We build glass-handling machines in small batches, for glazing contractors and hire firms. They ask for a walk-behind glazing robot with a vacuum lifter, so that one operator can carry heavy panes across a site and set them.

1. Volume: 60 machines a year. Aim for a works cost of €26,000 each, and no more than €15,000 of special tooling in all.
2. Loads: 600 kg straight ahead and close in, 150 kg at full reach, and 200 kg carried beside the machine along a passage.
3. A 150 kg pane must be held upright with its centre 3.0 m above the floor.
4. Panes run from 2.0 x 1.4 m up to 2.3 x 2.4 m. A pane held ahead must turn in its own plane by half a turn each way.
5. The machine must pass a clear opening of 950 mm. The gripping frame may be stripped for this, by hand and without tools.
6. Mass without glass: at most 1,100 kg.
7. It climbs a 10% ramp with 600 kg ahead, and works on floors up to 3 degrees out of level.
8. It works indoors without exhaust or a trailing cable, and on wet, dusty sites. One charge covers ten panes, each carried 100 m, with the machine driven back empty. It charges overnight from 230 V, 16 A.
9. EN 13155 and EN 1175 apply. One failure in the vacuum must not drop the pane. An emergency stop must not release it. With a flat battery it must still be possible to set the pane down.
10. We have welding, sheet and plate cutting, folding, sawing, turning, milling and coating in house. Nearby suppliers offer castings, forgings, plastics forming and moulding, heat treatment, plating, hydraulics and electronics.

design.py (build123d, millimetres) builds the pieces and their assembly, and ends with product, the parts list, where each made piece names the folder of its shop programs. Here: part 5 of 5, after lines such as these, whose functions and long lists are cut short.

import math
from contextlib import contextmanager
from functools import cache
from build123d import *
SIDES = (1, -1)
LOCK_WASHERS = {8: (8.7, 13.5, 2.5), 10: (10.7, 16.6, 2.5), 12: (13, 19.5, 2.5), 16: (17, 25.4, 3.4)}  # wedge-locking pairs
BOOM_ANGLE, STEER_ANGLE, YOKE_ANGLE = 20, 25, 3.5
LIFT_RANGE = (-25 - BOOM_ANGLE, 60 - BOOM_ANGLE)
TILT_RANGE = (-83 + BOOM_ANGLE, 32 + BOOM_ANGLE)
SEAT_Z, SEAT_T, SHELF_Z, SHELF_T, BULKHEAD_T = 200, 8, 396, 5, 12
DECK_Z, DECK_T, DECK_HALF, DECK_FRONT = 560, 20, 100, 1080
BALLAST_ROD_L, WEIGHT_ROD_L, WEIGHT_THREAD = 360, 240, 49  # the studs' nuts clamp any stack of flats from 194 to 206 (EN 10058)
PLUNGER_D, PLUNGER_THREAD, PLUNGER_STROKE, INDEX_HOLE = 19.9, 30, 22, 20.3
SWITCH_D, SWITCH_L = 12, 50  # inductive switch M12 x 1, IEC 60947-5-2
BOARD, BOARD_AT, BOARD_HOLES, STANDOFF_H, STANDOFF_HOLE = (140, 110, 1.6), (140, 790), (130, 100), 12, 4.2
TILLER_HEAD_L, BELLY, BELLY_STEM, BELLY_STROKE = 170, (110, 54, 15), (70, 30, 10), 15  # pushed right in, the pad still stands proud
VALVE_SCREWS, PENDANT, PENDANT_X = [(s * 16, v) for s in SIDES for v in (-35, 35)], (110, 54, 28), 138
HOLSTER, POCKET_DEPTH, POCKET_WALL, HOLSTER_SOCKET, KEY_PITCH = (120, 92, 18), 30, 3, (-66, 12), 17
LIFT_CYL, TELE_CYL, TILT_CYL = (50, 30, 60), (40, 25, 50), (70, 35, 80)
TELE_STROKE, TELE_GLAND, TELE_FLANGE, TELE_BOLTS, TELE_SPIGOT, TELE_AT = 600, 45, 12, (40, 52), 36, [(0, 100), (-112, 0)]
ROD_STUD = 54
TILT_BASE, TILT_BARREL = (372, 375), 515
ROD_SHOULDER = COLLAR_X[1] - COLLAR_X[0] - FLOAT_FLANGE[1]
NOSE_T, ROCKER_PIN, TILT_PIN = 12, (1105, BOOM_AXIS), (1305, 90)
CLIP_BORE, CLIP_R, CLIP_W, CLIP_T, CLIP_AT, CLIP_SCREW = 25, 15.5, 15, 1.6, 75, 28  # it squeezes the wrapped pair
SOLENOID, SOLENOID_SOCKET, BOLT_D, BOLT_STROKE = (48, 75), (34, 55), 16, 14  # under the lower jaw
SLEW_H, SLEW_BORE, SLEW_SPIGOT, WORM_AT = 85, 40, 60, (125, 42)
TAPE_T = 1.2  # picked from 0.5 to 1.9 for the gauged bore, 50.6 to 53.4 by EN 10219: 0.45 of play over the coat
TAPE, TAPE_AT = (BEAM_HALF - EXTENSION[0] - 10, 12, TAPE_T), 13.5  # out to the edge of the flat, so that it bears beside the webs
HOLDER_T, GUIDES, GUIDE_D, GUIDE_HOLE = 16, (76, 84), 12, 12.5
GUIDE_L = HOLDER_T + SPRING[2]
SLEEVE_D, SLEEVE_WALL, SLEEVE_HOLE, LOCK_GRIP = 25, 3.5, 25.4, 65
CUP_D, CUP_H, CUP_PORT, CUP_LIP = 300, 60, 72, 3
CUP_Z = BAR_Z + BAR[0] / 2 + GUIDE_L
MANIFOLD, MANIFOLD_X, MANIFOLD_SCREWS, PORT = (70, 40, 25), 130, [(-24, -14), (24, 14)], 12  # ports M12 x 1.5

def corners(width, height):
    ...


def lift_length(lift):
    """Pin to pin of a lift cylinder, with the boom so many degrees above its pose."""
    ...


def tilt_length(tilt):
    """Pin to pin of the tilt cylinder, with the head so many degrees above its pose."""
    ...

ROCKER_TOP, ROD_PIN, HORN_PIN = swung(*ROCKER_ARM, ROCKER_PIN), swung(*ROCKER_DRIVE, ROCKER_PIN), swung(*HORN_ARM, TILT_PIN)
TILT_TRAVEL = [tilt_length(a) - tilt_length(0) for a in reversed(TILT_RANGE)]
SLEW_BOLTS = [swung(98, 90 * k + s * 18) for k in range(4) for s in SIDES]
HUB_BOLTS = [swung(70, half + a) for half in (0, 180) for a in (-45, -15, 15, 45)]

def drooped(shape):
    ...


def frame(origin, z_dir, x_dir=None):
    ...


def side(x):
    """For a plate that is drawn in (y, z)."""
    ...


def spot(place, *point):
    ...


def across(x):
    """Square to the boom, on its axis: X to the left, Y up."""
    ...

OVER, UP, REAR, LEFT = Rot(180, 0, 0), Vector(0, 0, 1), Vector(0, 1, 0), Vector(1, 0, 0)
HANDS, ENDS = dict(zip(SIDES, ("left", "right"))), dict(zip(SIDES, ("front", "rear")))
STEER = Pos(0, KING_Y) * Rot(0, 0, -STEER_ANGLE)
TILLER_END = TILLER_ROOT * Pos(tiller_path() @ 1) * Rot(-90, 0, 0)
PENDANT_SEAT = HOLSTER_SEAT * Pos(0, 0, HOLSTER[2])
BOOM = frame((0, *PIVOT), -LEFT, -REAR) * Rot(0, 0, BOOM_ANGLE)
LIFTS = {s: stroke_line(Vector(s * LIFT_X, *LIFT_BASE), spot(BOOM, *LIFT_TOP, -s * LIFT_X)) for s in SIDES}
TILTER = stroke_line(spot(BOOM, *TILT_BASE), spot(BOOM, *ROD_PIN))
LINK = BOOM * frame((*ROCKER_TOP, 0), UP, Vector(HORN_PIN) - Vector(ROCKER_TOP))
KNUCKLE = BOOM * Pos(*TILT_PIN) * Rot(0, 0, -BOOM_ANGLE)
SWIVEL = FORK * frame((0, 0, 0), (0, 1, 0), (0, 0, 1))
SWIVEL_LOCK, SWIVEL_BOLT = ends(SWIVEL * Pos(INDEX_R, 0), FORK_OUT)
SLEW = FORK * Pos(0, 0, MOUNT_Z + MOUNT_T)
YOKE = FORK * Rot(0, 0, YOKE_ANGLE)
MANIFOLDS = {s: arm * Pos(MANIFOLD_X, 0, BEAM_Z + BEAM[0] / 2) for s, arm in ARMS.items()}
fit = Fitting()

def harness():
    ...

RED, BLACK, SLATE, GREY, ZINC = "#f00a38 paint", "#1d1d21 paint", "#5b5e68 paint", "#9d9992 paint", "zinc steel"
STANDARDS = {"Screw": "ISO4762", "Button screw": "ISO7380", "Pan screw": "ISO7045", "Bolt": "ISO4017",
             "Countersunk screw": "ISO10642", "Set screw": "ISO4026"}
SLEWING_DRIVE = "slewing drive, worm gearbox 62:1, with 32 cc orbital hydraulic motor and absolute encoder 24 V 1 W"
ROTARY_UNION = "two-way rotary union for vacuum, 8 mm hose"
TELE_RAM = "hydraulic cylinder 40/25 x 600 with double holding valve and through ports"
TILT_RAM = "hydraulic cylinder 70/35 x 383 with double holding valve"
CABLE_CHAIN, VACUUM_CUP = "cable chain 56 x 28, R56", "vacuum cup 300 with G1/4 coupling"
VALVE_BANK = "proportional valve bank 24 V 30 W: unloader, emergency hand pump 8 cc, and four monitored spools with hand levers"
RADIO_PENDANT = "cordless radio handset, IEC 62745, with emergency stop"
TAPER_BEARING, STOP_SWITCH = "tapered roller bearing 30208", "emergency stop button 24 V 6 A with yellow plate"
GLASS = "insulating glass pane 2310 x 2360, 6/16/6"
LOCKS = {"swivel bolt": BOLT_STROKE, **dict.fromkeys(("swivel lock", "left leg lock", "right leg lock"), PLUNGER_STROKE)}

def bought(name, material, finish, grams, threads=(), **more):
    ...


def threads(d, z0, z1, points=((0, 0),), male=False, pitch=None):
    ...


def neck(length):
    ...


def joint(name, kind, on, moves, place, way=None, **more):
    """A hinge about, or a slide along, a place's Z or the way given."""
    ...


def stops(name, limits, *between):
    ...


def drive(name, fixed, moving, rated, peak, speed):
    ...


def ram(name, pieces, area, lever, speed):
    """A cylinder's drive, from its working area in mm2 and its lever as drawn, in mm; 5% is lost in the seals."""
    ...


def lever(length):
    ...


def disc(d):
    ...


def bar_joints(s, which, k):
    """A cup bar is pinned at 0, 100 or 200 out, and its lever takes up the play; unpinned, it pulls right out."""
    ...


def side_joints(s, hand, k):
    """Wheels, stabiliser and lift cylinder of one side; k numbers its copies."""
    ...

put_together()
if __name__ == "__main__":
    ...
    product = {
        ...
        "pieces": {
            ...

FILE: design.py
            "Telescope rod": bought(TELE_RAM, "steel", "chrome", 3000, threads(16, ROD_SHOULDER + 24, ROD_SHOULDER + ROD_STUD, male=True)),
            "Tilt barrel": bought(TILT_RAM, "steel", BLACK, 9000),
            "Tilt rod": bought(TILT_RAM, "steel", "chrome", 5400),
            "Power pack": bought("hydraulic power pack, motor 24 V 2000 W, 5 L/min, 160 bar, 7 L tank", "steel", "#2a6fb5 paint", 22000),
            "Valve bank": bought(VALVE_BANK, "cast iron", "#35363b paint", 11000),
            "Hand pump": bought(VALVE_BANK, "steel", "#35363b paint", 500),
            "Slewing housing": bought(SLEWING_DRIVE, "ductile iron", BLACK, 9000, threads(12, 0, 22, SLEW_BOLTS)),
            "Slewing ring": bought(SLEWING_DRIVE, "steel", BLACK, 6000, threads(12, SLEW_H, SLEW_H - 22, HUB_BOLTS)),
            "Rotator motor": bought(SLEWING_DRIVE, "steel", "#35363b paint", 2000),
            "Rotator encoder": bought(SLEWING_DRIVE, "aluminium", BLACK, 150),
            "Rotary body": bought(ROTARY_UNION, "aluminium", BLACK, 220),
            "Rotary stem": bought(ROTARY_UNION, "steel", "steel", 300),
            "Eye bush": bought("PTFE-lined bush ISO 3547 25 x 28 x 30", "steel", "bronze", 28),
            "Swivel bush": bought("PTFE-lined flanged bush ISO 3547 40 x 44 x 26", "steel", "bronze", 62),
            "Pipe union": bought("hose tail with cutting ring and nut, ISO 8434-1 10L", "steel", ZINC, 65),
            "Banjo": bought("banjo hose tail DN5 with hollow bolt M12 x 1.5 and sealing rings, 250 bar", "steel", ZINC, 70,
                            threads(PORT, 0, -10, male=True, pitch=1.5)),
            "Chain lower run": bought(CABLE_CHAIN, "PA6", "black plastic", 450),
            "Chain upper run": bought(CABLE_CHAIN, "PA6", "black plastic", 380),
            "Battery": bought("AGM deep-cycle battery 12 V 150 Ah", "PP", "dark grey plastic", 44000),
            "Vacuum pump": bought("vacuum pump 24 V 60 W, 32 L/min", "aluminium", "aluminium", 1700),
            "Charger": bought("battery charger 24 V 20 A with mains fuse and drive-inhibit contact", "aluminium", BLACK, 1800),
            "Valve controller": bought("two-channel valve controller 24 V 5 W with load limiter, lean and turn-rate sensor, and separately fed outputs",
                                       "PA6-GF30", "black plastic", 500),
            "Traction controller": bought("AC traction controller 24 V 180 A", "aluminium", BLACK, 1700),
            "Contactor": bought("main contactor 24 V 200 A", "PA6-GF30", "black plastic", 500),
            "Fuse block": bought("fuse block 24 V, 200 A, 30 A, 15 A, 10 A and 5 A", "PA6-GF30", "black plastic", 150),
            "Reservoir": bought("vacuum reservoir 1.2 L", "aluminium", "aluminium", 400, threads(16, 0, 20, male=True, pitch=1.5)),
            "Grip valve": bought("latching grip valve 24 V 5 W with check valve, filter, position contact and two vacuum switches",
                                 "aluminium", "aluminium", 500, threads(16, 0, 16, pitch=1.5)),
            "Boom sensor": bought("draw-wire length and angle sensor 24 V 1 W", "aluminium", BLACK, 450),
            "Wire eye": bought("swaged eye M6 for 1.5 mm steel rope", "stainless steel", "stainless steel", 3),
            "Head sensor": bought("CAN inclination sensor 24 V 1 W with two switch inputs and a 2 A output", "aluminium", BLACK, 90),
            "Proximity switch": bought("inductive proximity sensor M12 x 1, 24 V 0.3 W, range 4, non-flush", "brass", "nickel", 25,
                                       threads(SWITCH_D, 0, SWITCH_L - 10, male=True, pitch=1)),
            "Pendant holster": bought("radio receiver 24 V 3 W with safety relays and buzzer, in a charging holster", "ABS", "#35363b plastic", 250),
            "Pendant": bought(RADIO_PENDANT, "ABS", "#7b8790 plastic", 200),
            "Pendant stop": bought(RADIO_PENDANT, "PA6", "#d8201c plastic", 15),
            "Stop collar": bought(STOP_SWITCH, "PA6", "#f7d878 plastic", 110, neck(30) + threads(10, 36, 45, male=True)),
            "Stop button": bought(STOP_SWITCH, "PA6", "#e8642c plastic", 20, threads(10, 36, 50)),
            "Isolator": bought("battery isolator switch 24 V 250 A", "PA6-GF30", "grey plastic", 200, neck(30)),
            "Charging inlet": bought("charging inlet 16 A with cap", "PA6", "white plastic", 90, neck(30)),
            "Beacon": bought("LED beacon with sounder 24 V 4 W", "PC", "#f58a55 plastic", 150, neck(25)),
            "Panel nut": bought("panel nut M22 x 1.5", "brass", "nickel", 12, threads(22, 0, 6, pitch=1.5)),
            "Gauge": bought("vacuum gauge 40 on a push-in tee", "brass", "white paint", 90, threads(10, 0, -12, male=True)),
            "Fitting": bought("push-in fitting M12 x 1.5 for 8 mm hose", "brass", "nickel", 20, threads(PORT, 0, -8, male=True, pitch=1.5)),
            "Cup plate": bought(VACUUM_CUP, "aluminium", BLACK, 1900, threads(10, 0, 20, corners(*GUIDES))),
            "Cup seal": bought(VACUUM_CUP, "rubber EPDM", "#54484a rubber", 700),
            "Lock pin": bought(f"ball lock pin 12, grip {LOCK_GRIP}", "steel", ZINC, 114),
            "Shoulder screw": bought("shoulder screw ISO 7379 12 x 45, M10", "steel", ZINC, 62, threads(10, -GUIDE_L, -GUIDE_L - 16, male=True)),
            "Slide tape": bought(f"self-adhesive nylon slide tape {TAPE[1]} x {TAPE_T}, {TAPE[0]} long", "PA6", "black plastic", 7),
            "Grommet": bought("grommet 25 x 4, bore 20", "rubber EPDM", "black rubber", 4),
            "Cable grommet": bought("grommet 50 x 10", "rubber EPDM", "black rubber", 10),
            "Hose grommet": bought("grommet 80 x 10", "rubber EPDM", "black rubber", 15),
            "Leg grommet": bought("grommet 12 x 6", "rubber EPDM", "black rubber", 1),
            "Deck grommet": bought("grommet strip for 20 mm plate, 275 long", "rubber EPDM", "black rubber", 25),
            "Cable clamp": bought("cable clamp half, 4 x 10", "PP", "black plastic", 30),
            "Hose clamp": bought("hose clamp half, 2 x 10", "PP", "black plastic", 20),
            "Hose clip": bought(f"rubber-lined P-clip {CLIP_BORE} x {CLIP_W}, for an M6 screw", "steel", BLACK, 16),
            "Earth lug": bought("toothed earth ring terminal M6", "copper", "nickel", 2),
            "Felt ring": bought("self-adhesive felt ring 84 x 94 x 2", "felt", "dark grey felt", 1),
            "Water trap": bought("vacuum filter with water trap", "PC", "clear", 80),
            "Grease nipple": bought("grease nipple DIN 71412 A M6", "steel", ZINC, 3, threads(6, 0, -5.5, male=True, pitch=1)),
            "Weld nut": bought("weld nut DIN 929 M10", "steel", BLACK, 10, threads(10, 0, 8)),
            "Cross pin": bought("spring pin ISO 8752 8 x 45", "steel", "blackened steel", 11),
            "Pipe clamp": bought("pipe clip half, 4 x 10", "PP", "black plastic", 30),
            "Clamp lever": bought("clamping lever M10 x 25", "zinc", SLATE, 120, threads(10, 0, 25, male=True)),
            "Grip": bought("handle grip 25 x 94", "rubber", "black rubber", 45),
            "Boom plug": bought("tube plug 120 x 120 x 5", "LDPE", "black plastic", 70),
            "Bar plug": bought("tube plug 50 x 50 x 4", "LDPE", "black plastic", 14),
            "Canister": bought("manual canister 60 x 235", "PP", "black plastic", 180),
            "Pane": bought(GLASS, "glass", "clear", 160000, prop=True),
            "Pane edge": bought(GLASS, "aluminium", "black paint", 5000, prop=True),
            "Bearing outer ring": {"bought": "BEARING 6205"},
            "Bearing inner ring": {"bought": "BEARING 6205"},
            "Standoff": {"bought": f"STANDOFF M3x{STANDOFF_H}"},
            "Ballast rod": {"bought": f"ROD M16x{BALLAST_ROD_L}"},
            "Weight rod": bought(f"stud DIN 938 M12 x {WEIGHT_ROD_L}, class 8.8", "steel", ZINC, 215,
                                 threads(12, 0, -BULKHEAD_T, male=True) + threads(12, WEIGHT_ROD_L - WEIGHT_THREAD, WEIGHT_ROD_L, male=True)),
            "Thin nut M12": {"bought": "ISO4035 M12x1"},
            **{f"Washer M{d}": {"bought": f"ISO7089 M{d}"} for d in (6, 12)},
            "Clinch nut": {"bought": "CLINCH M5"},
            **{f"Lock nut M{d}": {"bought": f"ISO7040 M{d}"} for d in (5, 6, 8, 12, 16)},
            **{f"Lock washer M{d}": bought(f"wedge-locking washer pair M{d}", "steel", ZINC, d // 3) for d in LOCK_WASHERS},
            **{name: {"bought": name.replace(kind, standard)}
               for name in fit.places for kind, standard in STANDARDS.items() if name.startswith(kind + " M")},
        },
        "bodies": fit.links,
        "joins": fit.joins,
        "joints": [
            joint("steer", "hinge", "chassis", "steering", STEER * Pos(0, 0, DECK_Z), range=[STEER_ANGLE - 90, STEER_ANGLE + 90], holds_by="hand"),
            # The lowest lift needs the head forward and level; the operator keeps the yoke off hood and floor
            joint("lift", "hinge", "chassis", "boom", BOOM, range=LIFT_RANGE),
            joint("telescope 1", "slide", "boom", "middle boom", across(0), range=[0, TELE_STROKE]),
            joint("telescope 2", "slide", "middle boom", "inner boom", across(0), range=[0, TELE_STROKE]),
            joint("tilt", "hinge", "inner boom", "knuckle", KNUCKLE, range=TILT_RANGE),
            joint("swivel", "hinge", "knuckle", "fork", SWIVEL, range=[0, 180], after={"swivel lock": PLUNGER_STROKE, "swivel bolt": BOLT_STROKE},
                  holds_by=["Plunger pin-3", "Index plate-1"]),
            # Beside the boom the controller limits the rotator, so that the rear handle stays clear: a pane is turned over with the head forward.
            joint("rotate", "hinge", "fork", "yoke", SLEW, range=[-180 - YOKE_ANGLE, 180 - YOKE_ANGLE], after={"swivel": 90}),
            joint("swivel lock", "slide", "fork", "swivel lock", SWIVEL_LOCK, range=[0, PLUNGER_STROKE]),
            joint("swivel bolt", "slide", "fork", "swivel bolt", SWIVEL_BOLT, range=[0, BOLT_STROKE]),
            joint("belly switch", "slide", "steering", "belly switch", TILLER_END * drooped(frame((TILLER_HEAD_L, 0, 0), -LEFT)),
                  range=[0, BELLY_STROKE]),
            joint("pendant", "slide", "chassis", "pendant", PENDANT_SEAT * Pos(0, 0, PENDANT[2] / 2) * side(0), range=[0, HOLSTER[0]], comes_out=True),
            joint("rocker", "hinge", "inner boom", "rocker", BOOM * Pos(*ROCKER_PIN), range=[-50, 50]),
            joint("link", "hinge", "rocker", "link", LINK, range=[-50, 50]),
            joint("tilt barrel", "hinge", "inner boom", "tilt barrel", BOOM * Pos(*TILT_BASE), range=[-8, 2]),
            joint("tilt rod", "slide", "tilt barrel", "tilt rod", TILTER[0], range=TILT_TRAVEL),
            # With 200 kg at its side and the tiller at lock, it tips at 6.4 degrees as drawn, 5.5 with the boom at 30 and 2.8 at 60;
            # with the stabilisers out, at 24, 21 and 14. With 600 kg ahead and the boom at 30, at 12.6 upright and 9.2 overhead;
            # at 60, at 8.5 and 5.0, and with the stabilisers out at 20 and 11.7.
            *side_joints(1, "left", 1),
            *side_joints(-1, "right", 2),
            *bar_joints(1, "front", 1),
            *bar_joints(-1, "rear", 2),
        ],
        "loops": [
            *[{"between": [f"{hand} lift rod", "boom"], "at": list(LIFTS[s][1].position), "axis": list(LEFT)} for s, hand in HANDS.items()],
            {"between": ["link", "knuckle"], "at": list(spot(BOOM, *HORN_PIN)), "axis": list(LEFT)},
            {"between": ["tilt rod", "rocker"], "at": list(spot(BOOM, *ROD_PIN)), "axis": list(LEFT)},
        ],
        "stops": [
            *stops("steer", [STEER_ANGLE - 90], "Tiller-1", "Stop post-1"),
            *stops("steer", [STEER_ANGLE + 90], "Tiller-1", "Stop post-2"),
            *stops("lift", LIFT_RANGE, "Lift rod-1", "Lift barrel-1"),
            *stops("tilt", TILT_RANGE, "Tilt rod-1", "Tilt barrel-1"),
            *stops("swivel", [0, 180], "Fork jaw-1", "Knuckle face-1"),
            *stops("swivel lock", [0, PLUNGER_STROKE], "Plunger pin-3", "Plunger body-3"),
            *stops("swivel bolt", [0, BOLT_STROKE], "Solenoid bolt-1", "Solenoid body-1"),
            *stops("belly switch", [0, BELLY_STROKE], "Belly switch-1", "Tiller head-1"),
            *[stop for k, hand in enumerate(HANDS.values(), 1) for stop in (
                *stops(f"telescope {k}", [0, TELE_STROKE], f"Telescope rod-{3 - k}", f"Telescope barrel-{3 - k}"),
                *stops(f"{hand} leg lock", [0, PLUNGER_STROKE], f"Plunger pin-{k}", f"Plunger body-{k}"),
                *stops(f"{hand} leg", [0], f"Leg foot-{k}", "Tub-1"),
                *stops(f"{hand} leg", [90], f"Leg heel-{k}", f"Lug plate-{k}"))],
        ],
        "rolls": {"along": list(-REAR), "wheels": [["left drive", "Front tyre-1"], ["right drive", "Front tyre-2"],
                                                   ["left rear wheel", "Rear tyre-1"], ["right rear wheel", "Rear tyre-2"]]},
        # Over their whole ranges, the rated loads ask 136 bar of the lift and 131 of the tilt; 5 L/min at 160 bar takes 1.8 kW.
        # One motor turns both wheels through the differential, and each is given half its torque
        # The two telescope cylinders share one spool, and run out one after the other
        "drives": [
            drive("left drive", "Transaxle-1", "Half shaft-1", 125, 280, 310),
            drive("right drive", "Transaxle-1", "Half shaft-2", 125, 280, 310),
            ram("lift", ("Lift barrel-1", "Lift rod-1"), 2 * disc(LIFT_CYL[0]), lever(lift_length), 4),  # both cylinders
            ram("telescope 1", ("Telescope barrel-2", "Telescope rod-2"), disc(TELE_CYL[0]), 1000, 50),
            ram("telescope 2", ("Telescope barrel-1", "Telescope rod-1"), disc(TELE_CYL[0]), 1000, 50),
            ram("tilt", ("Tilt barrel-1", "Tilt rod-1"), disc(TILT_CYL[0]) - disc(TILT_CYL[1]), lever(tilt_length), 5),  # the load pulls its rod
            drive("rotate", "Slewing housing-1", "Slewing ring-1", 600, 900, 9),
            {**drive("swivel bolt", "Solenoid body-1", "Solenoid bolt-1", 8, 12, 100), "brake": False},
        ],
        # A cup seals on 294; at -0.7 bar, the least at which the robot moves, and a friction of 0.5, it holds 2.38 kN upright.
        # Six hold 2.4 times the rated load. One circuit's three lie 230 off the load, and its lone cup takes 0.47 of it: alone it
        # slips from 510 kg, and holds 250 twice over. A heavier pane has slings from the gussets' eyes as its second hold (EN 13155).
        # The load chart is 600 kg with the boom in and the head forward, 150 with the boom out, 200 at the side
        # The valve controller enforces these rules; the hand levers, too, get the power pack's oil only while it closes the unloader:
        #   the load is worked out from the sum of both lift cylinders' pressures; over 250 kg it lifts only after the "slung" key
        #   unless the swivel switch sees the head forward and the solenoid's bolt is home, the side chart holds, and the head stays within 5
        #     degrees of level; the bolt is drawn only on the swivel key, at a standstill, and if load and pose are already allowed at the side
        #   with the head at the side the rotator stays within 30 degrees, and rotator, tilt and lift each stop before the crossbeam's
        #     rear end dips more than 5 degrees below the boom's line, which would bring the handle down on the chain or the hoses
        #   past a set lean the solenoid's bolt stays home and, with the head at the side, the machine only lowers the pane,
        #     creeps back the way it came or, at the belly switch, moves off the operator; the limit is set by test
        #   with a load or with the head at the side, the boom stops at 30 degrees unless both leg switches see their stabilisers out
        #   it drives at 1.1 m/s only empty and forward, at 0.5 loaded or in reverse, at 0.25 with the head at the side or the boom over 30,
        #     and slows so as to turn at 20 degrees a second at most: 0.14 m/s2 in the worst pose allowed, which tips at 0.94
        #   the belly switch brakes it, and drives it away from the operator
        #   while the charger is on the mains its inhibit contact is open: the drive is not enabled, and the brake stays closed (EN 1175)
        #   it works freely only while both vacuum circuits report "hold" (gripping at -0.7 bar), or both "free" with no load
        #   on any other report, a dead sensor or an overload it sounds the beacon, and still lets the pane be set down: it retracts, and
        #     at creep speed it lowers, levels the head and drives, as far as that stays within the chart
        #   it releases only while both release keys are held for 2 s, and the boom bears under 30 kg
        #   above 40 degrees, where the boom's tail is 100 from the knobs (ISO 13854), only the pendant lifts, and only out of its holster
        # With no power, the hand pump and the levers set the pane down: 100 strokes lower the boom from 60 degrees to level.
        "tools": [{"on": "Crossbeam-1", "at": list(spot(YOKE, 0, 0, CUP_Z + CUP_H)), "payload_kg": 600}],
        # Rails, from two 12 V 150 Ah batteries in series; the charger feeds them 20 A through a 30 A fuse:
        #   230 V 3 A, only while charging: inlet to charger, d 10; the inlet's earth goes to a lug on the cover and one on the frame
        #   24 V 200 A, switched: main fuse, isolator, contactor; 35 mm2 leads (d 10) to traction controller and power pack
        #   24 V 5 A, control: behind the isolator, through its own fuse to the valve controller's logic, the sensors, receiver and stop chain
        #   24 V 10 A, coils: behind the contactor, through its own fuse to the valve controller's outputs, and on to the head sensor's
        #   24 V 15 A, vacuum: straight from the fuse block to the vacuum board, so that the cups hold through a stop; there each
        #     circuit has its own 5 A fuse and the beacon 1 A. The pumps run only with the key on or a pane gripped; parked, it takes 25 mA
        #   5 V 50 mA, twice: a regulator for each circuit's microcontroller, whose program is left out
        # The controllers never run drive and pump together. Loads and inputs: driver; cable
        #   drive motor, 1500 W, 150 A peak: traction controller, 180 A; three phase leads, d 8
        #   drive brake, 1 A, and speed sensor: traction controller; one cable, d 5
        #   pump motor, 2000 W, 130 A peak: its start solenoid, from the valve controller; leads d 10, coil cable d 4
        #   spool coils, 1.3 A each: valve controller; one cable up through the deck, d 7
        #   vacuum pumps, 2.5 A each: vacuum board Q1, Q4 at J3, J4; d 5. Beacon and sounder: Q7 at J2; d 4
        #   reservoir switch, cup switch and grip contact of each circuit: vacuum board J5, J6; d 4
        #   latching grip valves: two outputs of the valve controller each; d 4. The release outputs are fed through both release keys' relays
        #   key, warning, and each circuit's "hold" and "free": between vacuum board J7 and valve controller; d 6
        #   boom length and angle (d 5), both lift pressures (d 4), leg switches (d 4), tiller head (d 6): valve controller
        #   the charger's drive-inhibit contact: valve controller; two cores, d 4
        #   pendant: by radio to the receiver in its holster, whose buzzer sounds for a dead board; from there to the valve controller, d 7
        #   swivel switch (d 4), swivel solenoid, 1.3 A (d 5), and rotator encoder (d 5): head sensor, on the boom sensor's CAN line; d 5
        #   stop buttons on flank (d 3), tiller head and pendant (the receiver's relays, which also open when the link is lost): in series
        #     with key and contactor coil. Each cuts drive, pump and every coil: the brake closes, the spools centre, the grip valves stay latched
        "cables": harness(),
        "order": fit.steps,  # each weldment is coated before its bushes, pads and plugs go in
        "show": [
            {"move": {"steer": STEER_ANGLE}, "seconds": 0.3},
            {"move": {"roll": 400}, "seconds": 0.9},
            {"move": LOCKS, "seconds": 0.2},
            {"move": {"swivel": 90, "left leg": 90, "right leg": 90}, "seconds": 1.2},
            {"move": dict.fromkeys(LOCKS, 0), "seconds": 0.2},
            {"move": {"lift": 18, "tilt": -18, "telescope 1": 320, "telescope 2": 320}, "seconds": 1.5},
            {"move": {"rotate": 90 - YOKE_ANGLE}, "seconds": 1.2},
            {"move": {"tilt": 25}, "seconds": 1},
        ],
        "spec": {
            "grams": 950000,  # the parts as drawn come to about 1,020 kg, before hoses, cables and oil
            "volts": 24,
            "flows": [{"of": "air", "bar": 0.75, "bore": 5, **{mouth: list(spot(block_at, s * (MANIFOLD[0] / 2 + 18), 0, MANIFOLD[2] / 2))
                                                               for mouth, s in zip(("in", "out"), SIDES)}} for block_at in MANIFOLDS.values()],
        },
    }
